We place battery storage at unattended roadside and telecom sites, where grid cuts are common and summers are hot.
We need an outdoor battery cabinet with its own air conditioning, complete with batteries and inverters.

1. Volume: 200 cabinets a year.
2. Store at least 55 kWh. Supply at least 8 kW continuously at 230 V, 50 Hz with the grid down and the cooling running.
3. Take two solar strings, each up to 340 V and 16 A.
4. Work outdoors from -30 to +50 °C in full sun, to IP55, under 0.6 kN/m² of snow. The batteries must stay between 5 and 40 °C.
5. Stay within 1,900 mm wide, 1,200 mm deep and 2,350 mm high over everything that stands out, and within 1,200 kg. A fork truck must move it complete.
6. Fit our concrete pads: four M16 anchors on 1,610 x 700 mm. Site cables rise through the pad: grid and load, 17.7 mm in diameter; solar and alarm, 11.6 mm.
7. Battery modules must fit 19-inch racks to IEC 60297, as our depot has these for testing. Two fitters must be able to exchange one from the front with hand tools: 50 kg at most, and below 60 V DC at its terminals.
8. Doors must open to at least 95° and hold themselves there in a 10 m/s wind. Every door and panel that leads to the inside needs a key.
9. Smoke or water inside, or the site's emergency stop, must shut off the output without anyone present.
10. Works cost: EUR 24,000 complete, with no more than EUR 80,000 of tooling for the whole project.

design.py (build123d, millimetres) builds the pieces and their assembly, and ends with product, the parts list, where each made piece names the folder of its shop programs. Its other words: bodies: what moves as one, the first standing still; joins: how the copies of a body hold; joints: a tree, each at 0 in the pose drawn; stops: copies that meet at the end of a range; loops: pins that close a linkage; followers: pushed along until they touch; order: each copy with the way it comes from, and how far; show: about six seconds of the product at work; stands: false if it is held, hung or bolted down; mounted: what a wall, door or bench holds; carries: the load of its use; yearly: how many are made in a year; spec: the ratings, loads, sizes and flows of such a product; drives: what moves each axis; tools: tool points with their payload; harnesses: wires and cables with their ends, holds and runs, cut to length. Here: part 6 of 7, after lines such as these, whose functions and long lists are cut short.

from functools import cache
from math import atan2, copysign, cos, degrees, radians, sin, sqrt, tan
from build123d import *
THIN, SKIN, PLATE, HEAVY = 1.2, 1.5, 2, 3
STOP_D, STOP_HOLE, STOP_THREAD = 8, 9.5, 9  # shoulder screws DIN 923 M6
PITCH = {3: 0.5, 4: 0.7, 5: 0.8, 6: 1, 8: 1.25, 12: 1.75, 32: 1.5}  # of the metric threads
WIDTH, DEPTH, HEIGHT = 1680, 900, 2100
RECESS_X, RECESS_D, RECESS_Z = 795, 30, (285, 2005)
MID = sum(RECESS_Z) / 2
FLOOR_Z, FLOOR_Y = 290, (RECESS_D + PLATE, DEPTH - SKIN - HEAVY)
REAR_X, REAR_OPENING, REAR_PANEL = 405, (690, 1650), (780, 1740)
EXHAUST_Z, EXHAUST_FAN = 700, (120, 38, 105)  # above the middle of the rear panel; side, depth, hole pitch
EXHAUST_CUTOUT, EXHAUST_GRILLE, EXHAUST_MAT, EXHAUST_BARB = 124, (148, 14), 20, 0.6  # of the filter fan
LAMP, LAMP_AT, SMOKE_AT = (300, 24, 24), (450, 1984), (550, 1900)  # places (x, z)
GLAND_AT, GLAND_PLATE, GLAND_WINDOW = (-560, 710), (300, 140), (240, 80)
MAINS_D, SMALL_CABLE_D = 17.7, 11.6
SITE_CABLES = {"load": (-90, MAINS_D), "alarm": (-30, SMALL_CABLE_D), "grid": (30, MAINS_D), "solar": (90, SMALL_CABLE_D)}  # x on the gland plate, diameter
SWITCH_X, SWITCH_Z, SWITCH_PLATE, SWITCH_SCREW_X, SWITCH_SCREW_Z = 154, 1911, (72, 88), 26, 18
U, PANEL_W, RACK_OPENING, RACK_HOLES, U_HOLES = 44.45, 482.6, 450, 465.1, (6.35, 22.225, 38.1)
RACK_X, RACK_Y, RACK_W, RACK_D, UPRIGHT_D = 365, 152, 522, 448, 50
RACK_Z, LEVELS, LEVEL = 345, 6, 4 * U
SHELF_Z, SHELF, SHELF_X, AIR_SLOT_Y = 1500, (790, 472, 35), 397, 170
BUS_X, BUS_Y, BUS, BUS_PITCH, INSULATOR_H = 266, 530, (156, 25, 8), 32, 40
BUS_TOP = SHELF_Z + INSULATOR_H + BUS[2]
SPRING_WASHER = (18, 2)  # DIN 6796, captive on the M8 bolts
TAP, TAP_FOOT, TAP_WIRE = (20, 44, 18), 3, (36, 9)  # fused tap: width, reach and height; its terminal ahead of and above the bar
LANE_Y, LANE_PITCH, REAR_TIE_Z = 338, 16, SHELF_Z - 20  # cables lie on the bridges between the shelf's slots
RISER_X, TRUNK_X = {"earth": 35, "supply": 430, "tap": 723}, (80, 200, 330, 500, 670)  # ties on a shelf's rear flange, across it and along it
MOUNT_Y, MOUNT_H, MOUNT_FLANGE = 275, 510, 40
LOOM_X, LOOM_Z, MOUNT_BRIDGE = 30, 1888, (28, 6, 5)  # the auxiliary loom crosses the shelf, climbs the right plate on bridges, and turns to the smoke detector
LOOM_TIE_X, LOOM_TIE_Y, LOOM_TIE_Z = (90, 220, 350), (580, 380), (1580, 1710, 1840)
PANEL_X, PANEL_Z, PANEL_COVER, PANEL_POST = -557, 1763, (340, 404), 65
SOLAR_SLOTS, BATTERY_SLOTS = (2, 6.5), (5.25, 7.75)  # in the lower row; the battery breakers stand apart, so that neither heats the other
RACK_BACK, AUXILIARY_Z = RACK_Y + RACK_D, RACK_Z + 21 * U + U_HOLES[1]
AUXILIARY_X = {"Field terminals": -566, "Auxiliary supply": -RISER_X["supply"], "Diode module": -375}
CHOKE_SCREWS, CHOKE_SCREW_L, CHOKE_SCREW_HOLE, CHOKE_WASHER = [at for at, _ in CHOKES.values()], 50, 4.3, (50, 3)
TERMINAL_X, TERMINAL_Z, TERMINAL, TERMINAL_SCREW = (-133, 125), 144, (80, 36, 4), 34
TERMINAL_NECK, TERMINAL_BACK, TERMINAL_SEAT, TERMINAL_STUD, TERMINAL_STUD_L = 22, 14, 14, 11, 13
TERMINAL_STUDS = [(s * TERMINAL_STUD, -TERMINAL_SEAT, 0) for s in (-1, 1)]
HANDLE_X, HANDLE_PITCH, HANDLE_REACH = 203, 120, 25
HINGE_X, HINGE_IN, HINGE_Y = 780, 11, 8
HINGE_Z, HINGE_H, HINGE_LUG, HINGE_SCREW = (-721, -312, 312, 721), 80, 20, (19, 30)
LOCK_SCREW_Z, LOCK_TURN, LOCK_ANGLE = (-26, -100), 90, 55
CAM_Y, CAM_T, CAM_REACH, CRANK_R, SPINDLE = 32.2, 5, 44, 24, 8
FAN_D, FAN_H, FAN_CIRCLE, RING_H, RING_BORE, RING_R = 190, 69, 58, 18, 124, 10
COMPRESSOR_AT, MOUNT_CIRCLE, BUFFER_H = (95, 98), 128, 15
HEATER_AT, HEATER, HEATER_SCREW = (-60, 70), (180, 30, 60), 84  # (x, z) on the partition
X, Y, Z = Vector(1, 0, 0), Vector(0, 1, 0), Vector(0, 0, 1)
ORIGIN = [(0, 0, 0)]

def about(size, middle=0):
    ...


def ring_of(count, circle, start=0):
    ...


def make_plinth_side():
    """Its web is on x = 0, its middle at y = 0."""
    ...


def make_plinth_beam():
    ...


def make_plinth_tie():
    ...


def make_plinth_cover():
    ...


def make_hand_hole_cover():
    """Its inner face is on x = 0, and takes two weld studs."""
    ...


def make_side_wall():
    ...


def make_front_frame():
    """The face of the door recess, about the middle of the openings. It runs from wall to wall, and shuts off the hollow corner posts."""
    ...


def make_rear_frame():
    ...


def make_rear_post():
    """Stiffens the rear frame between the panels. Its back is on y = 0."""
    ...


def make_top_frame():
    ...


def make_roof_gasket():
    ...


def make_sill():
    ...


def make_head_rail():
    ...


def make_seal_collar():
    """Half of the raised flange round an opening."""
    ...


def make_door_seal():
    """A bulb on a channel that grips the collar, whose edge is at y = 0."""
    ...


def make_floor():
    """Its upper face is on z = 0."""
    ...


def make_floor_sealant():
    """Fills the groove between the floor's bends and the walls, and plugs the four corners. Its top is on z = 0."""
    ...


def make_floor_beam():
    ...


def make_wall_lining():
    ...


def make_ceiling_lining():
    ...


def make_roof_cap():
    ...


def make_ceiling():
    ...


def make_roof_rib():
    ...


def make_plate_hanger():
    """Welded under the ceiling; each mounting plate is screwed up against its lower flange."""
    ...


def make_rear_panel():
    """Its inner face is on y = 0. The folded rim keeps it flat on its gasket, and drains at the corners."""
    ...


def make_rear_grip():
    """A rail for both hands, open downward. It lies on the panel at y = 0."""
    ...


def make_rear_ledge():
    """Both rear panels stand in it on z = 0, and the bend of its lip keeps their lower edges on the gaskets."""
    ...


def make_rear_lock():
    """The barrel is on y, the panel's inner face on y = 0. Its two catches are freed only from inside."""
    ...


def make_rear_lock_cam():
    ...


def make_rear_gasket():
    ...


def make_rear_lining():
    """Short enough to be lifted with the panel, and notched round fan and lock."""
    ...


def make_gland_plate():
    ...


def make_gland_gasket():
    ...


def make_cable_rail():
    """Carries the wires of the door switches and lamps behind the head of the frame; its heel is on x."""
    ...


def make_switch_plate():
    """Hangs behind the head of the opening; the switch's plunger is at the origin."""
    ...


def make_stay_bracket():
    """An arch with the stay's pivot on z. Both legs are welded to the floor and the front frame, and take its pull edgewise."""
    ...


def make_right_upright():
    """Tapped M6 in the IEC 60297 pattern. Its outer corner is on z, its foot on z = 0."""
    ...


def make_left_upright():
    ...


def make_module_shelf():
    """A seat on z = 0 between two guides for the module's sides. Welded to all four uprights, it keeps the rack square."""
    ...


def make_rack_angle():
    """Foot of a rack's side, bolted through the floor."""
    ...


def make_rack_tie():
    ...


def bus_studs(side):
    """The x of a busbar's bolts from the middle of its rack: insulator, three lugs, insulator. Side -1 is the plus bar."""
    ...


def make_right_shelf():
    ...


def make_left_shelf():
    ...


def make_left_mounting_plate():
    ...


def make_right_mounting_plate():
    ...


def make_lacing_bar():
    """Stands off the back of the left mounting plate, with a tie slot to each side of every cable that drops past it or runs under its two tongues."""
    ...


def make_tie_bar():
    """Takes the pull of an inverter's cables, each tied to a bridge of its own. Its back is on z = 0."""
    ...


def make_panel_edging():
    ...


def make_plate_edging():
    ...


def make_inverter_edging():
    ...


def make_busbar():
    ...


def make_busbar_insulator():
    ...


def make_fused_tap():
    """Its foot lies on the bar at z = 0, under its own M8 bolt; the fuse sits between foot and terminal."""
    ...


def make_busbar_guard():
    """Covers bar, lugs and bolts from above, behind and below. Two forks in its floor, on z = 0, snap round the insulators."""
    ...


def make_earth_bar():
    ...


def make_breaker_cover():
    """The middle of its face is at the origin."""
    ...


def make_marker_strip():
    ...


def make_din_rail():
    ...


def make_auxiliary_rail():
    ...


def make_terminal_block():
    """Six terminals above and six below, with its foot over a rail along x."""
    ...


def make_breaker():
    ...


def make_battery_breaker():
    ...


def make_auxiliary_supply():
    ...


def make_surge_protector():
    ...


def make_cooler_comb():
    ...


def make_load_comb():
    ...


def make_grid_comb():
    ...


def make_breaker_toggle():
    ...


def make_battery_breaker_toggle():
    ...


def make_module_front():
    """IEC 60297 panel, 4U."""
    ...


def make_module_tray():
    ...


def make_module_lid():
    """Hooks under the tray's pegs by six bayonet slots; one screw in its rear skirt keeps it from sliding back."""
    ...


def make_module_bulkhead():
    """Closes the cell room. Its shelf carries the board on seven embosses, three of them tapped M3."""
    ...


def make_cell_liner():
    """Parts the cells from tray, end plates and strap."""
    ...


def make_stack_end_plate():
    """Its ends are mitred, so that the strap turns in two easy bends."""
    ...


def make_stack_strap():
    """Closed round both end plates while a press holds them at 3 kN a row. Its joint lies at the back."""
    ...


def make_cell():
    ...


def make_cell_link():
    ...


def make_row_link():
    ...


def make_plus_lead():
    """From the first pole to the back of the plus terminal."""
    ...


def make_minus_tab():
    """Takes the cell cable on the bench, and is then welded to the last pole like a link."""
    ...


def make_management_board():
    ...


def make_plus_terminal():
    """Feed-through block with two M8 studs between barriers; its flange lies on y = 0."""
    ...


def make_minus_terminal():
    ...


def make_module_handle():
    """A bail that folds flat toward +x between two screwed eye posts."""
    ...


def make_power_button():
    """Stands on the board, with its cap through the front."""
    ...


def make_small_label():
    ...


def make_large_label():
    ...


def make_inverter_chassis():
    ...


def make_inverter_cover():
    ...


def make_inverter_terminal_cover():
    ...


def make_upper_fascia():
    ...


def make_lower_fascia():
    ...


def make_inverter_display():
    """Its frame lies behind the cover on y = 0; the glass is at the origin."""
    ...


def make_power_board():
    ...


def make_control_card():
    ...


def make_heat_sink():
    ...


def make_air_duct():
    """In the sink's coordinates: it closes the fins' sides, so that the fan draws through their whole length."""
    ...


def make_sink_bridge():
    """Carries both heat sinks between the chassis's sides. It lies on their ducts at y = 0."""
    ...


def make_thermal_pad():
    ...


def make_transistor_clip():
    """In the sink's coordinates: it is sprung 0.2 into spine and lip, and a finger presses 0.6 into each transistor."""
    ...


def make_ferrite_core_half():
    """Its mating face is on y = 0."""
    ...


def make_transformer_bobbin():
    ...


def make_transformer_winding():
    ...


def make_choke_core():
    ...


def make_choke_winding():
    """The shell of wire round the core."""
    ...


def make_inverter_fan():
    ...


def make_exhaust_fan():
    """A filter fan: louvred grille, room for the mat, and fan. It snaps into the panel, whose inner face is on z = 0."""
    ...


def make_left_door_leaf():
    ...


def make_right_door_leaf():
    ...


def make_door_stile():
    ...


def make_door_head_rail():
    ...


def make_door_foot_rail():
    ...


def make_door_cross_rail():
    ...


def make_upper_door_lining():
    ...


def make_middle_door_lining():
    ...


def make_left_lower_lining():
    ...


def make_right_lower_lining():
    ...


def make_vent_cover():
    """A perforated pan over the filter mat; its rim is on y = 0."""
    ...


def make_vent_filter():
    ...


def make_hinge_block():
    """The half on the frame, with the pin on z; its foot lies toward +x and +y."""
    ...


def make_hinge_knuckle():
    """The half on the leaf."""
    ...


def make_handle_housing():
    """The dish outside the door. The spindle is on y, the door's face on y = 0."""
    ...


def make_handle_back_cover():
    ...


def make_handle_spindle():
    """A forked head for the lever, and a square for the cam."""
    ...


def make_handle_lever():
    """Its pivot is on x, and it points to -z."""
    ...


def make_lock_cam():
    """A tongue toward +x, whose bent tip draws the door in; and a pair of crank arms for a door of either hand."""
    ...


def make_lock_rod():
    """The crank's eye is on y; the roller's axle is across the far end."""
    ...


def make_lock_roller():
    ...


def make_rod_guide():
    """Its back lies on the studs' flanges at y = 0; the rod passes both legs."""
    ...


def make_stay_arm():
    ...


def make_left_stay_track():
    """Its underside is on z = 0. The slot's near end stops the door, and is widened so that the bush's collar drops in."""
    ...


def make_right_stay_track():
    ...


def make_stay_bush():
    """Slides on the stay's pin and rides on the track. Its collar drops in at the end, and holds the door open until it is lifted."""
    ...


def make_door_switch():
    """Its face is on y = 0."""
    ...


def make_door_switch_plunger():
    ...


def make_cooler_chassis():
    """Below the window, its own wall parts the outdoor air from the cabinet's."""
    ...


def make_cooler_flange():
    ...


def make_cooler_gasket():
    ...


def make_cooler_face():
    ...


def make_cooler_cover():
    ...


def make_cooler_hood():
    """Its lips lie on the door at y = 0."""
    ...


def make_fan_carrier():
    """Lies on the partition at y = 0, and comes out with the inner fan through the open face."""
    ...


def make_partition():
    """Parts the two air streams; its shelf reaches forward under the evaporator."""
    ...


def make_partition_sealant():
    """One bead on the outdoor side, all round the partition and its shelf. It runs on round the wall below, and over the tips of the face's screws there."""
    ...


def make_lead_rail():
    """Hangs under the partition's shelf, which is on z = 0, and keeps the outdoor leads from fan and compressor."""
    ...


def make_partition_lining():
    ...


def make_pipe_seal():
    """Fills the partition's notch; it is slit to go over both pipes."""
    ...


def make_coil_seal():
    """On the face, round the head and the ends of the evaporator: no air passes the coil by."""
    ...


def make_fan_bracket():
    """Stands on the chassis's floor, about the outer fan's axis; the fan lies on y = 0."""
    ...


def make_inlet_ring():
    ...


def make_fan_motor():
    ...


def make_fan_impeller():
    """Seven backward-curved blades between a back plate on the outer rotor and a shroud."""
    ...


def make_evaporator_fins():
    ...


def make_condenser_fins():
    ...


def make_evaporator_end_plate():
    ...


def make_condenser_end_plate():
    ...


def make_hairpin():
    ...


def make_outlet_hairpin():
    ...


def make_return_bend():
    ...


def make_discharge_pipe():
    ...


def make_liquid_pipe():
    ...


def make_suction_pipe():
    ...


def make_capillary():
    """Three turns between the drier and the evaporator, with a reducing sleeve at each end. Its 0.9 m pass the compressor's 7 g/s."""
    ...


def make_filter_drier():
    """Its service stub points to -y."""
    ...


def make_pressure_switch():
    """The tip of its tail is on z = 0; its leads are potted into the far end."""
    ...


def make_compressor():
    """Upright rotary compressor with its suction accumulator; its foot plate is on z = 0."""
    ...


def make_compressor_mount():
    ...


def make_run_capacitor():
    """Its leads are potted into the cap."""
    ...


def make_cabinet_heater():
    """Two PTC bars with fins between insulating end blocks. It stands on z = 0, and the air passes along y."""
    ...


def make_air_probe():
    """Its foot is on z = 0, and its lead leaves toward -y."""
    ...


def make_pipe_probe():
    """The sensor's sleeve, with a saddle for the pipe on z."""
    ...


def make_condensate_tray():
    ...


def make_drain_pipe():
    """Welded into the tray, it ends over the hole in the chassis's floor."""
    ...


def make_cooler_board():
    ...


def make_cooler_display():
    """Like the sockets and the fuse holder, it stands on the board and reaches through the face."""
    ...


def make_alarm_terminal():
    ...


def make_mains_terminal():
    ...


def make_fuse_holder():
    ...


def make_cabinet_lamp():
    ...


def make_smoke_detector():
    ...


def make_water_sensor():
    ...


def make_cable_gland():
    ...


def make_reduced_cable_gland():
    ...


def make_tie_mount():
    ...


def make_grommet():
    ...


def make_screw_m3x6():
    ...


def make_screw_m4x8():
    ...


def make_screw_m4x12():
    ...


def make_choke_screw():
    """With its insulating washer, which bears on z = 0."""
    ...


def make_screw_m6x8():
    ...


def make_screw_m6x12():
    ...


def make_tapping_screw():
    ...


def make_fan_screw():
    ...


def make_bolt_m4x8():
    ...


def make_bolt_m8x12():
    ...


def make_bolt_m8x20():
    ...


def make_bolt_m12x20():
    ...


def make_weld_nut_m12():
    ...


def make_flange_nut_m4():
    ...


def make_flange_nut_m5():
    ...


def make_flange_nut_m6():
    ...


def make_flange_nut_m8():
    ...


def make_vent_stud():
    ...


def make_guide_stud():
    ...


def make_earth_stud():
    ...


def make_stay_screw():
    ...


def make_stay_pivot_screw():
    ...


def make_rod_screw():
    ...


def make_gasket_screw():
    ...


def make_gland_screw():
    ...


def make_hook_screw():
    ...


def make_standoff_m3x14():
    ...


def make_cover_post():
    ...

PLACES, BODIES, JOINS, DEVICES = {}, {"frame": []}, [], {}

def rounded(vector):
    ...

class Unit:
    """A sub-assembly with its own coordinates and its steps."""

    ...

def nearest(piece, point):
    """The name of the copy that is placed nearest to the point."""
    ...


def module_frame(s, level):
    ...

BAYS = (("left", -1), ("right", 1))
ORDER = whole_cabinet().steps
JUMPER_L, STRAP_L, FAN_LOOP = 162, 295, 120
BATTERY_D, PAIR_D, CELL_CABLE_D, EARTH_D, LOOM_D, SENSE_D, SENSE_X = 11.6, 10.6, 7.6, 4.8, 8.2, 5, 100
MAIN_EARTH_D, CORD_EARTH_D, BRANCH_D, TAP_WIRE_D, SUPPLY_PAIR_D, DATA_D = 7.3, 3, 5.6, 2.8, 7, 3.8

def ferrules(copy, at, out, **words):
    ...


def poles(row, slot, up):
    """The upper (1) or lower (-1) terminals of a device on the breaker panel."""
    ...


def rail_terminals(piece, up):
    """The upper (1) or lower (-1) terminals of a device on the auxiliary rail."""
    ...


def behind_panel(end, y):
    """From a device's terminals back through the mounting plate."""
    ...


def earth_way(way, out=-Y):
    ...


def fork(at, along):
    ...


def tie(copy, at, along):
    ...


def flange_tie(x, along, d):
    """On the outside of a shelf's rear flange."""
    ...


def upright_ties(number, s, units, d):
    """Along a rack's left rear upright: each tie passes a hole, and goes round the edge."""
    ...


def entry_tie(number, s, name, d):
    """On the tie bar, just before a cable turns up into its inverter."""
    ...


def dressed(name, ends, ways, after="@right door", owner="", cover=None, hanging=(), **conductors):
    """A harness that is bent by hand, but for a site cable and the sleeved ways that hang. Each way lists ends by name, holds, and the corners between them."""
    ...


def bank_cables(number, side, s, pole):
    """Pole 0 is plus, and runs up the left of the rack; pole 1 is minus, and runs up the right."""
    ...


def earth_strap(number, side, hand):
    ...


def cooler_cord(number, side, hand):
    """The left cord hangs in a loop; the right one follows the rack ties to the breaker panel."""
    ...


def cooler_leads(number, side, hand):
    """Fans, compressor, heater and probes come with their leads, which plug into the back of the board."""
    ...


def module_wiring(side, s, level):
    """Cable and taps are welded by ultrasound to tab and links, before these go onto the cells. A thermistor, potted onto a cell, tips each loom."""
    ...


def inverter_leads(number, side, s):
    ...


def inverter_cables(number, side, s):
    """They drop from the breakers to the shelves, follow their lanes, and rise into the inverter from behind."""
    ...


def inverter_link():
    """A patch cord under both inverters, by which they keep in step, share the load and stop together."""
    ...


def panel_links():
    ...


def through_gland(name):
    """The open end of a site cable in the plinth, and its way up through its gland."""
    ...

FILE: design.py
def site_cable(name):
    """Ends and way of a cable from the plinth, through its gland and up behind the left rack, to where its jacket ends."""
    (ends, way), (offset, d) = through_gland(name), SITE_CABLES[name]
    held = flange_tie(GLAND_AT[0] + offset, Z, d)
    tied = Vector(held["at"])
    return ends | {"strip": {"by": "strip", **fork(tied + Z * 60, Z)}}, [*way, tied - Z * 150, held, "strip"], tied + Z * 90


def mains_cable(name, slot, way):
    ends, riser, top = site_cable(name)
    ends |= {"breaker": poles(1, slot, -1), "earth": earth_way(way, Y)}
    cores = [(f"{name} L", "breaker.1", "brown", 44), (f"{name} N", "breaker.2", "blue", 44), ("PE", "earth.1", "green-yellow", 0)]
    parting, behind = fork(top, Z), Vector(ends["earth"]["at"]) + Y * (25 * way - 15)
    ways = [riser, ["strip", parting, top + Z * 90, *behind_panel(ends["breaker"], 420)[::-1], "breaker"], [parting, top + Z * 30, (top.X + 35, behind.Y, top.Z + 30), behind, "earth"]]
    cable = {"kind": "3x16 cable", "d": MAINS_D, "from": "site", "to": "strip", "cores": [[net, str(pin), str(pin), colour, amps] for pin, (net, _, colour, amps) in enumerate(cores, 1)]}
    dressed(f"{name} cable", ends, ways, cables=[cable], wires=[[net, f"strip.{pin}", to, f"16 mm2 {colour} flex", amps] for pin, (net, to, colour, amps) in enumerate(cores, 1)])


def solar_cable():
    ends, riser, top = site_cable("solar")
    ends |= {side: poles(0, slot, -1) for (side, _), slot in zip(BAYS, SOLAR_SLOTS)}
    left, right = (behind_panel(ends[side], 305)[::-1] for side, _ in BAYS)
    between = right[0] + (4, 65, 0)
    parting, under = fork(between, Y), [between + (-8, -35, -28), left[0] + (25, 30, -28)]
    ways = [riser, ["strip", (top.X, top.Y, between.Z), between + Y * 100, parting], [parting, *under, *left, "left"], [parting, *right, "right"]]
    cores = [(f"{side} string {pole}", f"{side}.{pin}", colour) for side, _ in BAYS for pin, pole, colour in ((1, "minus", "black"), (2, "plus", "red"))]
    cable = {"kind": "4x4 cable", "d": SMALL_CABLE_D, "from": "site", "to": "strip", "cores": [[net, str(pin), str(pin), colour, 18] for pin, (net, _, colour) in enumerate(cores, 1)]}
    dressed("solar cable", ends, ways, cables=[cable], wires=[[net, f"strip.{pin}", to, f"4 mm2 {colour} flex", 18] for pin, (net, to, colour) in enumerate(cores, 1)])


FIELD_LINES = {f"{sensor} alarm {pin - 2}": f"{sensor}.{pin}" for sensor in ("smoke", "water") for pin in (3, 4)} | {"site stop": "water.6", "PERMIT": "stop.2"}


def alarm_cable():
    """The site's own cable, for alarms and emergency stop. It ends in the lower side of the field terminals."""
    (ends, way), ties = through_gland("alarm"), upright_ties(1, -1, (8, 13, 18), SMALL_CABLE_D)
    first, last = (Vector(held["at"]) for held in ties[::2])
    ends |= {"strip": {"by": "strip", **fork(last + Z * 30, Z)}, "field": rail_terminals("Field terminals", -1)}
    cable = {"kind": "12x0.34 cable", "d": SMALL_CABLE_D, "from": "site", "to": "strip", "cores": [[net, str(pin), str(pin), "white", 0.1] for pin, net in enumerate(FIELD_LINES, 1)]}
    wires = [[net, f"strip.{pin}", f"field.{pin}", "0.34 mm2 white", 0.1] for pin, net in enumerate(FIELD_LINES, 1)]
    dressed("alarm cable", ends, [[*way, first - Z * 80, *ties, "strip"], ["strip", last + Z * 55, Vector(ends["field"]["at"]) - Z * 30, "field"]], cables=[cable], wires=wires)


def auxiliary_loom():
    """Its trunk is tied along the shelves' rear flanges; the supply loops from unit to unit. A slack loop to each fan lets its panel be stood on the ground."""
    y = MOUNT_Y + PLATE + MOUNT_BRIDGE[2] + BRANCH_D / 2
    ends = {
        "diodes": rail_terminals("Diode module", 1),
        "field": rail_terminals("Field terminals", 1),
        "stop": {"board": "Power board-2", "ref": "J12", "out": [0, 0, -1]},
        "smoke": ferrules("Smoke detector-1", (SMOKE_AT[0] - 50, y, LOOM_Z), -X, row=[0, 0, 1], pitch=4),
        "water": ferrules("Water sensor-1", (35, GLAND_AT[1], FLOOR_Z + 20), Z, row=[1, 0, 0], pitch=4),
    }
    trunk = {x: flange_tie(x, X, LOOM_D) for x in sorted(s * a for _, s in BAYS for a in TRUNK_X) if x > AUXILIARY_X["Diode module"]}
    first, *_, last = places = [Vector(held["at"]) for held in trunk.values()]
    rear, low, taps = first.Y, SHELF_Z + LOOM_D / 2, {}
    for side, s in BAYS:
        for pole, k in (("plus", -1), ("minus", 1)):
            mouth = Vector(s * RACK_X + bus_studs(k)[0] + k * TAP[0] / 2, BUS_Y - TAP_WIRE[0], BUS_TOP + TAP_WIRE[1])
            name, beside = f"{side} {pole}", mouth + X * k * 18
            ends[name], taps[name] = ferrules(nearest("Fused tap", mouth), mouth, X * k), [(beside.X, BUS_Y, low), beside, name]

    across = Vector(AUXILIARY_X["Field terminals"], RACK_BACK + 5, RACK_Z + 23 * U + sum(U_HOLES[1:]) / 2)
    above = Vector(AUXILIARY_X["Diode module"], rear, across.Z + 35)
    parting, field = fork(above, Z), fork(across + X * 30, X)
    post, edge = tie("Right upright-2", (-RACK_X - RACK_HOLES / 2, RACK_BACK + TAP_WIRE_D / 2, across.Z), X), flange_tie(-RISER_X["tap"], Z, TAP_WIRE_D)
    back, front = (tie("Right shelf-1", (LOOM_X, a, low), Y) for a in LOOM_TIE_Y)
    climb = [tie("Right mounting plate-1", (LOOM_X, y, z), Z) for z in LOOM_TIE_Z]
    level = [tie("Right mounting plate-1", (x, y, LOOM_Z), X) for x in LOOM_TIE_X]
    down, entry = upright_ties(2, 1, range(22, 0, -5), BRANCH_D), entry_tie(2, 1, "stop", TAP_WIRE_D)
    top, foot, tied, behind = (Vector(held["at"]) for held in (down[0], down[-1], climb[0], entry))
    aside = [(LOOM_X, BUS_Y + 32, low), (10, BUS_Y + 20, low)]
    over_lanes = [(10, 516, low), (10, 506, low + 14), (LOOM_X, 410, low + 14), (LOOM_X, 395, low)]
    ways = [
        ["diodes", parting, (above.X, rear, REAR_TIE_Z), *trunk.values(), last + X * 30, (RISER_X["tap"], rear, low), *taps["right minus"]],
        [parting, (above.X, rear, across.Z), (above.X - 40, across.Y, across.Z), field, across + Y * 8, "field"],
        [field, post, across - X * 70, (-RISER_X["tap"], edge["at"][1], across.Z), edge, (-RISER_X["tap"], rear, low), *taps["left plus"]],
        [trunk[-TRUNK_X[0]], (-45, rear, REAR_TIE_Z), (0, rear + 2, low + 7), (LOOM_X, rear, low + 7), (LOOM_X, RACK_BACK, low + 7), back, *aside, *over_lanes, front, (LOOM_X, 330, low), (LOOM_X, y, low + 30), *climb, (LOOM_X, y, LOOM_Z), *level, "smoke"],
        *[[back, *aside, *taps[name]] for name in ("left minus", "right plus")],
        [trunk[TRUNK_X[0]], (top.X, rear, REAR_TIE_Z), top + Z * 50, *down, foot - Z * 30, Vector(ends["water"]["at"]) + Z * 50, "water"],
        [climb[0], tied + Z * 30, (behind.X, behind.Y + 30, tied.Z + 30), behind + Y * 30, entry, (behind.X, MOUNT_Y - 16, behind.Z), "stop"],
    ]
    loops = []
    for number, ((side, s), start) in enumerate(zip(BAYS, (first, places[-2])), 1):
        middle = Vector(s * REAR_X, DEPTH - EXHAUST_MAT - EXHAUST_FAN[1] + 1.5, MID + EXHAUST_Z)
        plug, corner = middle + (45, 0, -52), middle + (-EXHAUST_FAN[2] / 2, 2, -(EXHAUST_FAN[0] + BRANCH_D) / 2)
        ends[side] = {"on": f"Exhaust fan-{number}", "by": "JST VH 3", "at": rounded(plug), "out": [0, -1, 0], "row": [1, 0, 0]}
        held, branch = tie(f"Exhaust fan-{number}", corner, X) | {"after": f"@{side} rear panel"}, start + X * s * 28
        ways.append([held, corner + X * 30, plug + (-30, -45, 0), plug - Y * 45, side])
        loops.append([trunk[start.X], branch + Y * 25, (branch.X, 720, REAR_TIE_Z - FAN_LOOP), (corner.X - 40, corner.Y - 30, REAR_TIE_Z), corner - (35, 0, 25), held])

    wires = [[f"{name} tap", f"{name}.1", f"diodes.{pin}", f"0.75 mm2 {'red' if 'plus' in name else 'blue'} 600 V", 0.4] for pin, name in enumerate(taps, 3)]
    supply = ("diodes", "left", "water", "right", "smoke")
    wires += [[net, f"{a}.{pin}", f"{b}.{pin}", f"0.5 mm2 {colour}", 0.4] for net, pin, colour in (("auxiliary minus", 1, "blue"), ("auxiliary plus", 2, "red")) for a, b in zip(supply, supply[1:])]
    signals = [("fans on", "smoke.7", "right.3"), ("fans on", "right.3", "left.3"), ("LOOP_FEED", "stop.1", "smoke.5"), ("stop loop", "smoke.6", "water.5")]
    signals += [(net, f"field.{pin}", to) for pin, (net, to) in enumerate(FIELD_LINES.items(), 1)]
    dressed("auxiliary loom", ends, ways, hanging=loops, wires=wires + [[*signal, "0.34 mm2 white", 0.1] for signal in signals])


def wiring():
    for number, (side, s) in enumerate(BAYS, 1):
        for pole in (0, 1):
            bank_cables(number, side, s, pole)
        earth_strap(number, side, -s)
        cooler_cord(number, side, -s)
        cooler_leads(number, side, -s)
        inverter_leads(number, side, s)
        inverter_cables(number, side, s)
        for level in range(LEVELS):
            module_wiring(side, s, level)
    inverter_link()
    panel_links()
    mains_cable("grid", 5, 3)
    mains_cable("load", 1, 4)
    solar_cable()
    alarm_cable()
    auxiliary_loom()


wiring()


def copies(name, piece):
    return [place * piece for place in PLACES[name]]


if __name__ == "__main__":
    assembly = Compound(children=[
        *copies("Plinth side", make_plinth_side()),  # Plinth side
        *copies("Plinth beam", make_plinth_beam()),  # Plinth beam
        *copies("Plinth tie", make_plinth_tie()),  # Plinth tie
        *copies("Floor", make_floor()),  # Floor
        *copies("Floor sealant", make_floor_sealant()),  # Floor sealant
        *copies("Floor beam", make_floor_beam()),  # Floor beam
        *copies("Weld nut M12", make_weld_nut_m12()),  # Weld nut M12
        *copies("Front frame", make_front_frame()),  # Front frame
        *copies("Rear frame", make_rear_frame()),  # Rear frame
        *copies("Rear post", make_rear_post()),  # Rear post
        *copies("Rear ledge", make_rear_ledge()),  # Rear ledge
        *copies("Side wall", make_side_wall()),  # Side wall
        *copies("Sill", make_sill()),  # Sill
        *copies("Head rail", make_head_rail()),  # Head rail
        *copies("Seal collar", make_seal_collar()),  # Seal collar
        *copies("Switch plate", make_switch_plate()),  # Switch plate
        *copies("Earth stud", make_earth_stud()),  # Earth stud
        *copies("Stay bracket", make_stay_bracket()),  # Stay bracket
        *copies("Cable rail", make_cable_rail()),  # Cable rail
        *copies("Top frame", make_top_frame()),  # Top frame
        *copies("Bolt M12x20", make_bolt_m12x20()),  # Bolt M12x20
        *copies("Plinth cover", make_plinth_cover()),  # Plinth cover
        *copies("Hand hole cover", make_hand_hole_cover()),  # Hand hole cover
        *copies("Screw M6x12", make_screw_m6x12()),  # Screw M6x12
        *copies("Gland plate", make_gland_plate()),  # Gland plate
        *copies("Gland gasket", make_gland_gasket()),  # Gland gasket
        *copies("Cable gland", make_cable_gland()),  # Cable gland
        *copies("Reduced cable gland", make_reduced_cable_gland()),  # Reduced cable gland
        *copies("Wall lining", make_wall_lining()),  # Wall lining
        *copies("Right upright", make_right_upright()),  # Right upright
        *copies("Left upright", make_left_upright()),  # Left upright
        *copies("Rack tie", make_rack_tie()),  # Rack tie
        *copies("Rack angle", make_rack_angle()),  # Rack angle
        *copies("Module shelf", make_module_shelf()),  # Module shelf
        *copies("Bolt M8x20", make_bolt_m8x20()),  # Bolt M8x20
        *copies("Left shelf", make_left_shelf()),  # Left shelf
        *copies("Grommet", make_grommet()),  # Grommet
        *copies("Busbar insulator", make_busbar_insulator()),  # Busbar insulator
        *copies("Busbar", make_busbar()),  # Busbar
        *copies("Fused tap", make_fused_tap()),  # Fused tap
        *copies("Busbar guard", make_busbar_guard()),  # Busbar guard
        *copies("Bolt M8x12", make_bolt_m8x12()),  # Bolt M8x12
        *copies("Right shelf", make_right_shelf()),  # Right shelf
        *copies("Left mounting plate", make_left_mounting_plate()),  # Left mounting plate
        *copies("Lacing bar", make_lacing_bar()),  # Lacing bar
        *copies("Tie bar", make_tie_bar()),  # Tie bar
        *copies("Panel edging", make_panel_edging()),  # Panel edging
        *copies("Plate edging", make_plate_edging()),  # Plate edging
        *copies("DIN rail", make_din_rail()),  # DIN rail
        *copies("Screw M4x8", make_screw_m4x8()),  # Screw M4x8
        *copies("Screw M4x12", make_screw_m4x12()),  # Screw M4x12
        *copies("Bonding screw M4x8", make_screw_m4x8()),  # Bonding screw M4x8
        *copies("Bonding screw M3x6", make_screw_m3x6()),  # Bonding screw M3x6
        *copies("Bonding screw M6x8", make_screw_m6x8()),  # Bonding screw M6x8
        *copies("AC breaker toggle", make_breaker_toggle()),  # AC breaker toggle
        *copies("AC breaker", make_breaker()),  # AC breaker
        *copies("Surge protector", make_surge_protector()),  # Surge protector
        *copies("Main breaker toggle", make_breaker_toggle()),  # Main breaker toggle
        *copies("Main breaker", make_breaker()),  # Main breaker
        *copies("Load breaker toggle", make_breaker_toggle()),  # Load breaker toggle
        *copies("Load breaker", make_breaker()),  # Load breaker
        *copies("Branch breaker toggle", make_breaker_toggle()),  # Branch breaker toggle
        *copies("Branch breaker", make_breaker()),  # Branch breaker
        *copies("Battery breaker toggle", make_battery_breaker_toggle()),  # Battery breaker toggle
        *copies("Battery breaker", make_battery_breaker()),  # Battery breaker
        *copies("Cooler comb", make_cooler_comb()),  # Cooler comb
        *copies("Load comb", make_load_comb()),  # Load comb
        *copies("Grid comb", make_grid_comb()),  # Grid comb
        *copies("Solar breaker toggle", make_breaker_toggle()),  # Solar breaker toggle
        *copies("Solar breaker", make_breaker()),  # Solar breaker
        *copies("Cover post", make_cover_post()),  # Cover post
        *copies("Right mounting plate", make_right_mounting_plate()),  # Right mounting plate
        *copies("Earth bar", make_earth_bar()),  # Earth bar
        *copies("Auxiliary rail", make_auxiliary_rail()),  # Auxiliary rail
        *copies("Field terminals", make_terminal_block()),  # Field terminals
        *copies("Auxiliary supply", make_auxiliary_supply()),  # Auxiliary supply
        *copies("Diode module", make_terminal_block()),  # Diode module
        *copies("Inverter chassis", make_inverter_chassis()),  # Inverter chassis
        *copies("Inverter edging", make_inverter_edging()),  # Inverter edging
        *copies("Power board", make_power_board()),  # Power board
        *copies("Transformer bobbin", make_transformer_bobbin()),  # Transformer bobbin
        *copies("Transformer winding", make_transformer_winding()),  # Transformer winding
        *copies("Ferrite core half", make_ferrite_core_half()),  # Ferrite core half
        *copies("Choke core", make_choke_core()),  # Choke core
        *copies("Choke winding", make_choke_winding()),  # Choke winding
        *copies("Control card", make_control_card()),  # Control card
        *copies("Heat sink", make_heat_sink()),  # Heat sink
        *copies("Air duct", make_air_duct()),  # Air duct
        *copies("Sink bridge", make_sink_bridge()),  # Sink bridge
        *copies("Choke screw", make_choke_screw()),  # Choke screw
        *copies("Hook screw", make_hook_screw()),  # Hook screw
        *copies("Inverter earth screw", make_screw_m6x8()),  # Inverter earth screw
        *copies("Thermal pad", make_thermal_pad()),  # Thermal pad
        *copies("Transistor clip", make_transistor_clip()),  # Transistor clip
        *copies("Screw M3x6", make_screw_m3x6()),  # Screw M3x6
        *copies("Inverter fan", make_inverter_fan()),  # Inverter fan
        *copies("Fan screw", make_fan_screw()),  # Fan screw
        *copies("Inverter cover", make_inverter_cover()),  # Inverter cover
        *copies("Upper fascia", make_upper_fascia()),  # Upper fascia
        *copies("Inverter display", make_inverter_display()),  # Inverter display
        *copies("White data plate", make_large_label()),  # White data plate
        *copies("Inverter terminal cover", make_inverter_terminal_cover()),  # Inverter terminal cover
        *copies("Lower fascia", make_lower_fascia()),  # Lower fascia
        *copies("Screw M6x8", make_screw_m6x8()),  # Screw M6x8
        *copies("Door switch plunger", make_door_switch_plunger()),  # Door switch plunger
        *copies("Door switch", make_door_switch()),  # Door switch
        *copies("Cabinet lamp", make_cabinet_lamp()),  # Cabinet lamp
        *copies("Door seal", make_door_seal()),  # Door seal
        *copies("Tie mount", make_tie_mount()),  # Tie mount
        *copies("Smoke detector", make_smoke_detector()),  # Smoke detector
        *copies("Water sensor", make_water_sensor()),  # Water sensor
        *copies("Roof gasket", make_roof_gasket()),  # Roof gasket
        *copies("Ceiling", make_ceiling()),  # Ceiling
        *copies("Roof rib", make_roof_rib()),  # Roof rib
        *copies("Roof cap", make_roof_cap()),  # Roof cap

        *copies("Plate hanger", make_plate_hanger()),  # Plate hanger
        *copies("Ceiling lining", make_ceiling_lining()),  # Ceiling lining
        *copies("Module tray", make_module_tray()),  # Module tray
        *copies("Module bulkhead", make_module_bulkhead()),  # Module bulkhead
        *copies("Module front", make_module_front()),  # Module front
        *copies("Cell liner", make_cell_liner()),  # Cell liner
        *copies("Cell", make_cell()),  # Cell
        *copies("Stack end plate", make_stack_end_plate()),  # Stack end plate
        *copies("Stack strap", make_stack_strap()),  # Stack strap
        *copies("Cell link", make_cell_link()),  # Cell link
        *copies("Row link", make_row_link()),  # Row link
        *copies("Management board", make_management_board()),  # Management board
        *copies("Power button", make_power_button()),  # Power button
        *copies("Plus lead", make_plus_lead()),  # Plus lead
        *copies("Minus tab", make_minus_tab()),  # Minus tab
        *copies("Plus terminal", make_plus_terminal()),  # Plus terminal
        *copies("Minus terminal", make_minus_terminal()),  # Minus terminal
        *copies("Module handle", make_module_handle()),  # Module handle
        *copies("White rating plate", make_small_label()),  # White rating plate
        *copies("Module lid", make_module_lid()),  # Module lid
        *copies("Left door leaf", make_left_door_leaf()),  # Left door leaf
        *copies("Door stile", make_door_stile()),  # Door stile
        *copies("Door head rail", make_door_head_rail()),  # Door head rail
        *copies("Door cross rail", make_door_cross_rail()),  # Door cross rail
        *copies("Door foot rail", make_door_foot_rail()),  # Door foot rail
        *copies("Vent stud", make_vent_stud()),  # Vent stud
        *copies("Guide stud", make_guide_stud()),  # Guide stud
        *copies("Hinge knuckle", make_hinge_knuckle()),  # Hinge knuckle
        *copies("Hinge block", make_hinge_block()),  # Hinge block
        *copies("Upper door lining", make_upper_door_lining()),  # Upper door lining
        *copies("Middle door lining", make_middle_door_lining()),  # Middle door lining
        *copies("Left lower lining", make_left_lower_lining()),  # Left lower lining
        *copies("Vent filter", make_vent_filter()),  # Vent filter
        *copies("Vent cover", make_vent_cover()),  # Vent cover
        *copies("Flange nut M4", make_flange_nut_m4()),  # Flange nut M4
        *copies("Handle housing", make_handle_housing()),  # Handle housing
        *copies("Handle spindle", make_handle_spindle()),  # Handle spindle
        *copies("Handle lever", make_handle_lever()),  # Handle lever
        *copies("Handle back cover", make_handle_back_cover()),  # Handle back cover
        *copies("Lock cam", make_lock_cam()),  # Lock cam
        *copies("Rod guide", make_rod_guide()),  # Rod guide
        *copies("Flange nut M5", make_flange_nut_m5()),  # Flange nut M5
        *copies("Lock rod", make_lock_rod()),  # Lock rod
        *copies("Rod screw", make_rod_screw()),  # Rod screw
        *copies("Lock roller", make_lock_roller()),  # Lock roller
        *copies("Left stay track", make_left_stay_track()),  # Left stay track
        *copies("Cooler gasket", make_cooler_gasket()),  # Cooler gasket
        *copies("Cooler chassis", make_cooler_chassis()),  # Cooler chassis
        *copies("Cooler flange", make_cooler_flange()),  # Cooler flange
        *copies("Fan bracket", make_fan_bracket()),  # Fan bracket
        *copies("Fan motor", make_fan_motor()),  # Fan motor
        *copies("Fan impeller", make_fan_impeller()),  # Fan impeller
        *copies("Run capacitor", make_run_capacitor()),  # Run capacitor
        *copies("Partition", make_partition()),  # Partition
        *copies("Lead rail", make_lead_rail()),  # Lead rail
        *copies("Partition sealant", make_partition_sealant()),  # Partition sealant
        *copies("Condensate tray", make_condensate_tray()),  # Condensate tray
        *copies("Evaporator end plate", make_evaporator_end_plate()),  # Evaporator end plate
        *copies("Condenser end plate", make_condenser_end_plate()),  # Condenser end plate
        *copies("Evaporator fins", make_evaporator_fins()),  # Evaporator fins
        *copies("Hairpin", make_hairpin()),  # Hairpin
        *copies("Outlet hairpin", make_outlet_hairpin()),  # Outlet hairpin
        *copies("Return bend", make_return_bend()),  # Return bend
        *copies("Condenser fins", make_condenser_fins()),  # Condenser fins
        *copies("Discharge pipe", make_discharge_pipe()),  # Discharge pipe
        *copies("Liquid pipe", make_liquid_pipe()),  # Liquid pipe
        *copies("Filter drier", make_filter_drier()),  # Filter drier
        *copies("Pressure switch", make_pressure_switch()),  # Pressure switch
        *copies("Capillary", make_capillary()),  # Capillary
        *copies("Suction pipe", make_suction_pipe()),  # Suction pipe
        *copies("Compressor", make_compressor()),  # Compressor
        *copies("Compressor mount", make_compressor_mount()),  # Compressor mount
        *copies("Partition lining", make_partition_lining()),  # Partition lining
        *copies("Pipe seal", make_pipe_seal()),  # Pipe seal
        *copies("Cabinet heater", make_cabinet_heater()),  # Cabinet heater
        *copies("Air probe", make_air_probe()),  # Air probe
        *copies("Pipe probe", make_pipe_probe()),  # Pipe probe
        *copies("Cooler earth screw", make_screw_m4x8()),  # Cooler earth screw
        *copies("Drain pipe", make_drain_pipe()),  # Drain pipe
        *copies("Fan carrier", make_fan_carrier()),  # Fan carrier
        *copies("Cooler cover", make_cooler_cover()),  # Cooler cover
        *copies("Inlet ring", make_inlet_ring()),  # Inlet ring
        *copies("Tapping screw", make_tapping_screw()),  # Tapping screw
        *copies("Cooler face", make_cooler_face()),  # Cooler face
        *copies("Standoff M3x14", make_standoff_m3x14()),  # Standoff M3x14
        *copies("Coil seal", make_coil_seal()),  # Coil seal
        *copies("Cooler board", make_cooler_board()),  # Cooler board
        *copies("Cooler display", make_cooler_display()),  # Cooler display
        *copies("Fuse holder", make_fuse_holder()),  # Fuse holder
        *copies("Alarm terminal", make_alarm_terminal()),  # Alarm terminal
        *copies("Mains terminal", make_mains_terminal()),  # Mains terminal
        *copies("Grey data plate", make_large_label()),  # Grey data plate
        *copies("Grey rating plate", make_small_label()),  # Grey rating plate
        *copies("Cooler hood", make_cooler_hood()),  # Cooler hood
        *copies("Earth screw", make_screw_m6x8()),  # Earth screw
        *copies("Stay arm", make_stay_arm()),  # Stay arm
        *copies("Stay pivot screw", make_stay_pivot_screw()),  # Stay pivot screw
        *copies("Stay bush", make_stay_bush()),  # Stay bush
        *copies("Patch screw M4x8", make_screw_m4x8()),  # Patch screw M4x8
        *copies("Stay screw", make_stay_screw()),  # Stay screw
        *copies("Patch bolt M4x8", make_bolt_m4x8()),  # Patch bolt M4x8
        *copies("Patch screw M6x8", make_screw_m6x8()),  # Patch screw M6x8
        *copies("Patch screw M6x12", make_screw_m6x12()),  # Patch screw M6x12
        *copies("Gasket screw", make_gasket_screw()),  # Gasket screw
        *copies("Gland screw", make_gland_screw()),  # Gland screw
        *copies("Right door leaf", make_right_door_leaf()),  # Right door leaf
        *copies("Right lower lining", make_right_lower_lining()),  # Right lower lining
        *copies("Right stay track", make_right_stay_track()),  # Right stay track
        *copies("Flange nut M8", make_flange_nut_m8()),  # Flange nut M8
        *copies("Flange nut M6", make_flange_nut_m6()),  # Flange nut M6
        *copies("Breaker cover", make_breaker_cover()),  # Breaker cover
        *copies("Marker strip", make_marker_strip()),  # Marker strip
        *copies("Rear panel", make_rear_panel()),  # Rear panel
        *copies("Rear grip", make_rear_grip()),  # Rear grip
        *copies("Rear lock", make_rear_lock()),  # Rear lock
        *copies("Rear lock cam", make_rear_lock_cam()),  # Rear lock cam
        *copies("Rear gasket", make_rear_gasket()),  # Rear gasket
        *copies("Rear lining", make_rear_lining()),  # Rear lining
        *copies("Exhaust fan", make_exhaust_fan()),  # Exhaust fan
    ])

GREY, BLACK, WHITE, CREAM, FOIL = "#d7dad4 paint", "#17181c paint", "#eeeeee paint", "#d5d7ca paint", "aluminium"
GALVANISED, STAINLESS = "galvanised steel DX51D", "stainless steel 304"


def made(names, material, finish, **words):
    return {name: {"folder": name.lower().replace(" ", "_"), "material": material, "finish": finish, **words} for name in names.split(", ")}


def bought(name, material, finish, grams, *threads, **words):
    return {"bought": name, "material": material, "finish": finish, "grams": grams, **({"threads": sum(threads, [])} if threads else {}), **words}


def threads(points, way, d, length, male=False):
    return [{"male": male, "d": d, "pitch": PITCH[d], "from": rounded(p), "to": rounded(Vector(p) + way * length)} for p in points]


def breaker(name, rating, grams=215):
    rating += ", a screw clamp at each terminal"
    return {name: bought(rating, "PA6-GF30 V0", "light grey plastic", grams), f"{name} toggle": bought(rating, "PA6-GF30 V0", "black plastic", 3)}


def stud(d, length, grams):
    return bought(f"large-flange weld stud M{d} x {length}, steel 4.8, zinc plated", "mild steel S235", "zinc steel", grams, threads([(0, 0, 2)], Z, d, length - 2, True))


HINGE = "concealed cabinet hinge 80 mm, 120 deg, weld-on leaf"
SWING_HANDLE = "swing handle lock 170 mm, quarter turn, with key barrel, padlock eye and friction seal"
COOLER_FAN = "backward-curved centrifugal fan 190 mm, external-rotor motor 230 V 60 W, 2500 rpm, with thermal cut-out"
DOOR_SWITCH = "plunger door switch 250 V 10 A, changeover, spring return"
REAR_LOCK = "snap-in quarter-turn panel lock with key barrel, seal and cam, IP65"
TERMINAL_THREADS = threads(TERMINAL_STUDS, -Y, 8, TERMINAL_STUD_L, True)
TERMINAL_THREADS += threads([(x, 0, 0) for x in about(2 * TERMINAL_SCREW)], Y, 4, 8 - TERMINAL[2], True)
FIRST_STUD = Unit("module", module_frame(-1, 0)).point(TERMINAL_X[0] + TERMINAL_STUD, -TERMINAL_SEAT, TERMINAL_Z)

PIECES = {
    **made("Plinth side, Plinth beam, Plinth tie, Left upright, Right upright, Rack angle, Rack tie, Module shelf, Stay bracket", "mild steel S235", GREY),
    **made("Plinth cover, Hand hole cover, Floor, Floor beam, Front frame, Rear frame, Rear post, Rear ledge, Top frame, Side wall, Sill, Head rail, Seal collar, Switch plate, Cable rail", GALVANISED, GREY),
    **made("Roof cap, Ceiling, Roof rib, Plate hanger, Rear panel, Rear grip", GALVANISED, GREY),
    **made("Left shelf, Right shelf", "steel DC01", GREY),
    **made("Left mounting plate, Right mounting plate, Lacing bar, Tie bar, Breaker cover", GALVANISED, GREY),
    **made("Left door leaf, Right door leaf, Door stile, Door head rail, Door cross rail, Door foot rail, Vent cover, Cooler hood", GALVANISED, GREY),
    **made("Wall lining, Ceiling lining, Rear lining, Upper door lining, Middle door lining, Left lower lining, Right lower lining", "foam", FOIL),
    **made("Roof gasket, Rear gasket, Cooler gasket, Gland gasket, Vent filter, Partition lining, Pipe seal, Coil seal", "foam", "black foam"),
    **made("Partition sealant, Floor sealant", "cast polyurethane", "grey rubber"),
    **made("Gland plate", "aluminium 5052-H32", "aluminium"),
    **made("Busbar", "copper ETP", "tin"),
    **made("Lock cam, Rod guide, Stay arm, Left stay track, Right stay track, Stay bush, Condensate tray, Drain pipe", STAINLESS, "stainless steel"),
    **made("Transistor clip", "stainless spring steel 301", "stainless steel", flexible=True),
    **made("Lock rod", "mild steel S235", "zinc steel"),
    **made("Lock roller", "acetal (POM)", "white plastic"),
    **made("Cooler chassis, Cooler flange, Cooler face, Cooler cover, Fan bracket", GALVANISED, CREAM),
    **made("Inlet ring", "steel DC01", CREAM),
    **made("Partition, Evaporator end plate, Condenser end plate, Fan carrier, Lead rail, Sink bridge", GALVANISED, "zinc steel"),
    **made("Evaporator fins, Condenser fins", "aluminium 3003-H14", "aluminium"),
    **made("Hairpin, Outlet hairpin, Return bend, Discharge pipe, Liquid pipe, Suction pipe", "copper", "copper"),
    **made("Module front, Module tray, Module lid, Module bulkhead", "steel DC01", BLACK),
    **made("Cell link, Row link", "aluminium 1350", "aluminium"),
    **made("Plus lead, Minus tab", "aluminium 6101-T6", "nickel"),
    **made("Cell liner, Air duct", "PC V0", "black plastic"),
    **made("Busbar guard", "PC V0", "clear"),
    **made("Inverter chassis, Inverter cover, Inverter terminal cover", "steel DC01", WHITE),
    **made("Upper fascia, Lower fascia", "PC V0", "black plastic"),
    **made("Heat sink, Stack end plate", "aluminium 6063-T6", "aluminium"),
    **made("Transformer winding, Choke winding", "copper winding", "copper"),
    **made("Management board, Cooler board, Power board, Control card", "FR4", "green plastic"),
    "Cell": bought("lithium iron phosphate cell 3.2 V 100 Ah, prismatic, in an insulating sleeve, with weld poles and a self-adhesive silicone foam pad 1.5 mm", "aluminium", "blue plastic", 1960),
    "Stack strap": bought("high-tensile steel strapping 32 x 0.8, 24 kN, coated, with a sealless joint", "steel", "black paint", 300, flexible=True),
    "Plus terminal": bought("feed-through battery terminal 150 A, twin M8 studs, two captive M4 screws, red", "PBT-GF30 V0", "#c8323c plastic", 110, TERMINAL_THREADS, threads([(0, TERMINAL_BACK, 0)], -Y, 8, 13)),
    "Minus terminal": bought("feed-through battery terminal 150 A, twin M8 studs, two captive M4 screws, rear bolt M8 with conical washer, black", "PBT-GF30 V0", "#34363b plastic", 123, TERMINAL_THREADS),
    "Module handle": bought("folding chassis handle 120 mm, M5 eye posts", STAINLESS, "stainless steel", 70, threads([(0, 0, z) for z in about(HANDLE_PITCH)], Y, 5, 5, True)),
    "Power button": bought("latching push button 12 x 12, right angle, 30 V 0.1 A, cap 10 mm", "PA6", "#b9bcc0 plastic", 3),
    "White rating plate": bought("self-adhesive plate 74 x 48, white", "PET", "white plastic", 1.4),
    "Grey rating plate": bought("self-adhesive plate 74 x 48, silver", "PET", "#8d9097 plastic", 1.4),
    "White data plate": bought("self-adhesive plate 104 x 68, white", "PET", "#dedee2 plastic", 2.8),
    "Grey data plate": bought("self-adhesive plate 104 x 68, silver", "PET", "#8d9097 plastic", 2.8),
    "Marker strip": bought("self-adhesive circuit marker strip 12 mm", "PET", "#d4c832 plastic", 1.5),
    "DIN rail": bought("DIN rail 35 x 7.5, slotted, 326 long", "mild steel S235", "zinc steel", 105),
    **breaker("Main breaker", "circuit breaker 2-pole C63 400 V 6 kA"),
    **breaker("Load breaker", "residual-current circuit breaker 2-pole C63 230 V 100 mA 6 kA"),
    **breaker("AC breaker", "circuit breaker 2-pole C32 400 V 6 kA"),
    **breaker("Branch breaker", "residual-current circuit breaker 2-pole C10 230 V 30 mA"),
    **breaker("Solar breaker", "DC circuit breaker 2-pole 25 A 500 V"),
    **breaker("Battery breaker", "DC circuit breaker 2-pole 160 A 125 V 20 kA, 1.5 modules a pole, for 70 mm2", 430),
    "Fused tap": bought("busbar tap with M8 bolt, conical washer, terminal and ceramic fuse 2 A 250 V DC 20 kA", "PA66 V0 with copper foot", "light grey plastic", 45, threads(ORIGIN, -Z, 8, 20 - SPRING_WASHER[1] - TAP_FOOT, True)),
    "Auxiliary rail": bought("DIN rail 35 x 7.5 for a 19 in rack", "mild steel S235", "zinc steel", 165),
    "Auxiliary supply": bought("DIN rail power supply 230 V to 48 V 36 W, class II, short-circuit proof, with rail clip", "PC V0", "dark grey plastic", 120),
    "Diode module": bought("DIN rail diode module, three two-pole inputs to one output, 3 A 400 V, with rail clip", "PA66 V0", "green plastic", 60),
    "Field terminals": bought("DIN rail terminal block, 6 ways 0.14 to 2.5 mm2, 500 V 24 A, with end stops and rail clip", "PA66 V0", "light grey plastic", 60),
    **{f"{name} edging": bought("edge protection strip with clip channel, for sheet of 1.5 to 2, cut to length", "rubber EPDM", "black rubber", grams, flexible=True) for name, grams in (("Panel", 18), ("Plate", 14), ("Inverter", 14))},
    **{f"{name} comb": bought(f"insulated fork busbar 2-pole 16 mm2 80 A, {forks} forks", "copper in PC V0", "light grey plastic", 7 * forks) for name, forks in (("Cooler", 4), ("Load", 8), ("Grid", 10))},
    "Surge protector": bought("surge protector type 2 4-pole 40 kA, common earth terminal", "PA6-GF30 V0", "#d0281e plastic", 284),
    "Cover post": bought("hexagon standoff M4 x 65, male-female", "brass", "nickel", 22, threads(ORIGIN, -Z, 4, 6, True), threads([(0, 0, PANEL_POST)], -Z, 4, 10)),
    "Busbar insulator": bought("busbar insulator 40 high M8, stud and insert", "BMC with brass inserts", "red plastic", 83, threads(ORIGIN, -Z, 8, 10, True), threads([(0, 0, INSULATOR_H)], -Z, 8, 14)),
    "Inverter display": bought("LCD module 68 x 38 with four keys, 5 V 0.3 W", "PC", "#4a4e55 plastic", 45),
    "Thermal pad": bought("self-adhesive insulating thermal pad 220 x 24 x 0.5, 4 kV", "silicone", "grey rubber", 6),
    "Inverter fan": bought("axial fan 80 x 80 x 25, 12 V 3 W", "PBT-GF30", "black plastic", 85),
    "Exhaust fan": bought("snap-in filter fan for a 124 cut-out, 36 to 60 V 7 W, IP55, with mat, seal, thermostat 45 C and an input that overrides it", "ABS V0", "light grey plastic", 520),
    "Ferrite core half": bought("ferrite core half E65/32/27", "ferrite", "dark grey", 200),
    "Transformer bobbin": bought("coil former for E65, with feet and solder pins", "PBT-GF30 V0", "black plastic", 18),
    "Choke core": bought("powder toroid core 57 x 26 x 30", "iron powder", "black paint", 350),
    "Choke screw": bought("toroid clamp: screw M4 x 50 with locking patch and insulating washer 50", "steel with PA6-GF30", "black plastic", 13, threads([(0, 0, CHOKE_WASHER[1] - CHOKE_SCREW_L)], Z, 4, 20, True)),
    "Hinge block": bought(HINGE, "mild steel S235", "black paint", 170, threads([(HINGE_SCREW[0], RECESS_D - HINGE_Y, z) for z in about(2 * HINGE_SCREW[1])], -Y, 6, 11)),
    "Hinge knuckle": bought(HINGE, "mild steel S235", "zinc steel", 50),
    "Handle housing": bought(SWING_HANDLE, "zinc", "black paint", 260, threads([(0, 15, z) for z in LOCK_SCREW_Z], -Y, 4, 9)),
    "Handle spindle": bought(SWING_HANDLE, "zinc", "black paint", 55, threads([(0, CAM_Y + CAM_T, 0)], -Y, 6, 14)),
    "Handle lever": bought(SWING_HANDLE, "zinc", "black paint", 160),
    "Handle back cover": bought("back cover for a swing handle 170 mm", "PA6-GF30", "black plastic", 45),
    "Rear lock": bought(REAR_LOCK, "PA6-GF30", "black plastic", 26),
    "Rear lock cam": bought(REAR_LOCK, "zinc", "chrome", 26),
    "Door seal": bought("edge clip seal with hollow bulb, 18 mm, joined to a ring", "rubber EPDM", "black rubber", 620),
    "Door switch": bought(DOOR_SWITCH, "PA6-GF30 V0", "white plastic", 45, threads([(x, 0, SWITCH_SCREW_Z) for x in about(2 * SWITCH_SCREW_X)], Y, 4, 8)),
    "Door switch plunger": bought(DOOR_SWITCH, "acetal (POM)", "black plastic", 6),
    "Fan motor": bought(COOLER_FAN, "aluminium", "black paint", 750, threads([(x, y, 0) for x, y in ring_of(4, FAN_CIRCLE, 45)], Z, 4, 9)),
    "Fan impeller": bought(COOLER_FAN, "PA6-GF30", "black plastic", 480),
    "Compressor": bought("hermetic rotary compressor R134a, 230 V 330 W, 1000 W cooling, with overload cut-out", "steel with copper stubs", "black paint", 6200, threads([(x, y, 0) for x, y in ring_of(3, MOUNT_CIRCLE, 60)], Z, 6, 6)),
    "Compressor mount": bought("rubber buffer mount 20 x 15 M6, stud and tapped hole", "rubber NR", "black rubber", 16, threads([(0, 0, BUFFER_H)], Z, 6, 10, True), threads(ORIGIN, Z, 6, 8)),
    "Run capacitor": bought("motor run capacitor 15 uF 450 V, sealed IP65, with leads, M8 stud", "PP", "white plastic", 95, threads(ORIGIN, -Z, 8, 10, True)),
    "Cabinet heater": bought("finned PTC air heater 230 V 500 W with thermostat and thermal fuse", "aluminium with PPS-GF40 ends", "aluminium", 260, threads([(x, 0, 0) for x in about(2 * HEATER_SCREW)], Z, 4, 9)),
    "Air probe": bought("NTC thermistor probe 10 k with lead, in a self-adhesive holder", "PA6", "black plastic", 2),
    "Pipe probe": bought("NTC thermistor 10 k with lead, in a saddle for bonding to 3/8 in pipe", "copper", "copper", 3),
    "Filter drier": bought("spun copper filter drier 19 x 90 with service stub", "copper", "copper", 47),
    "Pressure switch": bought("sealed high-pressure switch, opens at 28 bar and closes at 21, 250 V 3 A motor load, with leads and 1/4 in brazing tail", "copper", "copper", 35),
    "Capillary": bought("capillary tube 2.5 x 1.1, coiled, with 6.35 end sleeves", "copper", "copper", 39),
    "Cooler display": bought("LED display module 88 x 37 with keys, 5 V 0.5 W", "PC", "black plastic", 35),
    "Fuse holder": bought("board fuse holder with fuse 6.3 A 250 V", "PBT-GF30 V0", "white plastic", 10),
    "Alarm terminal": bought("board terminal 8-way 250 V 8 A", "PA6 V0", "#d08a48 plastic", 12),
    "Mains terminal": bought("board terminal 3-way 400 V 20 A", "PA6 V0", "#2f6a45 plastic", 12),
    "Cabinet lamp": bought("LED cabinet lamp 230 V 5 W, class II, with magnet foot", "PC with ferrite magnet", "white plastic", 160),
    "Smoke detector": bought("smoke detector 48 V with three-contact relay and magnet base", "ABS V0 with ferrite magnet", "white plastic", 130),
    "Water sensor": bought("water leak sensor 48 V with two-contact relay", "ABS", "white plastic", 45),
    "Cable gland": bought("nylon cable gland M32 x 1.5 without locknut, IP68", "PA6", "light grey plastic", 32, threads(ORIGIN, -Z, 32, 9, True)),
    "Reduced cable gland": bought("nylon cable gland M32 x 1.5 with reducing seal, without locknut, IP68", "PA6", "light grey plastic", 36, threads(ORIGIN, -Z, 32, 9, True)),
    "Earth bar": bought("earth terminal bar, 10 ways to 25 mm2, with screws", "brass", "brass", 330),
    "Tie mount": bought("self-adhesive cable tie mount 20 x 20", "PA6", "white plastic", 1),
    "Grommet": bought("rubber grommet for a 40 mm hole, 40 x 32, 2 mm panel", "rubber", "black rubber", 7, flexible=True),
    "Vent stud": stud(4, 30, 4.2),
    "Guide stud": stud(5, 10, 2.8),
    "Earth stud": stud(6, 12, 3.7),
    "Weld nut M12": bought("weld nut DIN 929 M12", "mild steel S235", "steel", 14, threads(ORIGIN, Z, 12, 10)),
    "Flange nut M4": bought("serrated flange nut M4", "steel", "zinc steel", 1.3, threads(ORIGIN, Z, 4, 4.5)),
    "Flange nut M5": bought("serrated flange nut M5", "steel", "zinc steel", 1.8, threads(ORIGIN, Z, 5, 5)),
    "Flange nut M6": bought("serrated flange nut M6", "steel", "zinc steel", 3.2, threads(ORIGIN, Z, 6, 6)),
    "Flange nut M8": bought("serrated flange nut M8", "steel", "zinc steel", 7.9, threads(ORIGIN, Z, 8, 8)),
    "Gasket screw": bought("shoulder screw DIN 923 M6 x 5", STAINLESS, "stainless steel", 7, threads(ORIGIN, -Z, 6, STOP_THREAD, True)),
    "Gland screw": bought("shoulder screw DIN 923 M6 x 6", STAINLESS, "stainless steel", 7.4, threads(ORIGIN, -Z, 6, STOP_THREAD, True)),
    "Hook screw": bought("shoulder screw DIN 923 M6 x 2", STAINLESS, "stainless steel", 5.8, threads(ORIGIN, -Z, 6, STOP_THREAD, True)),
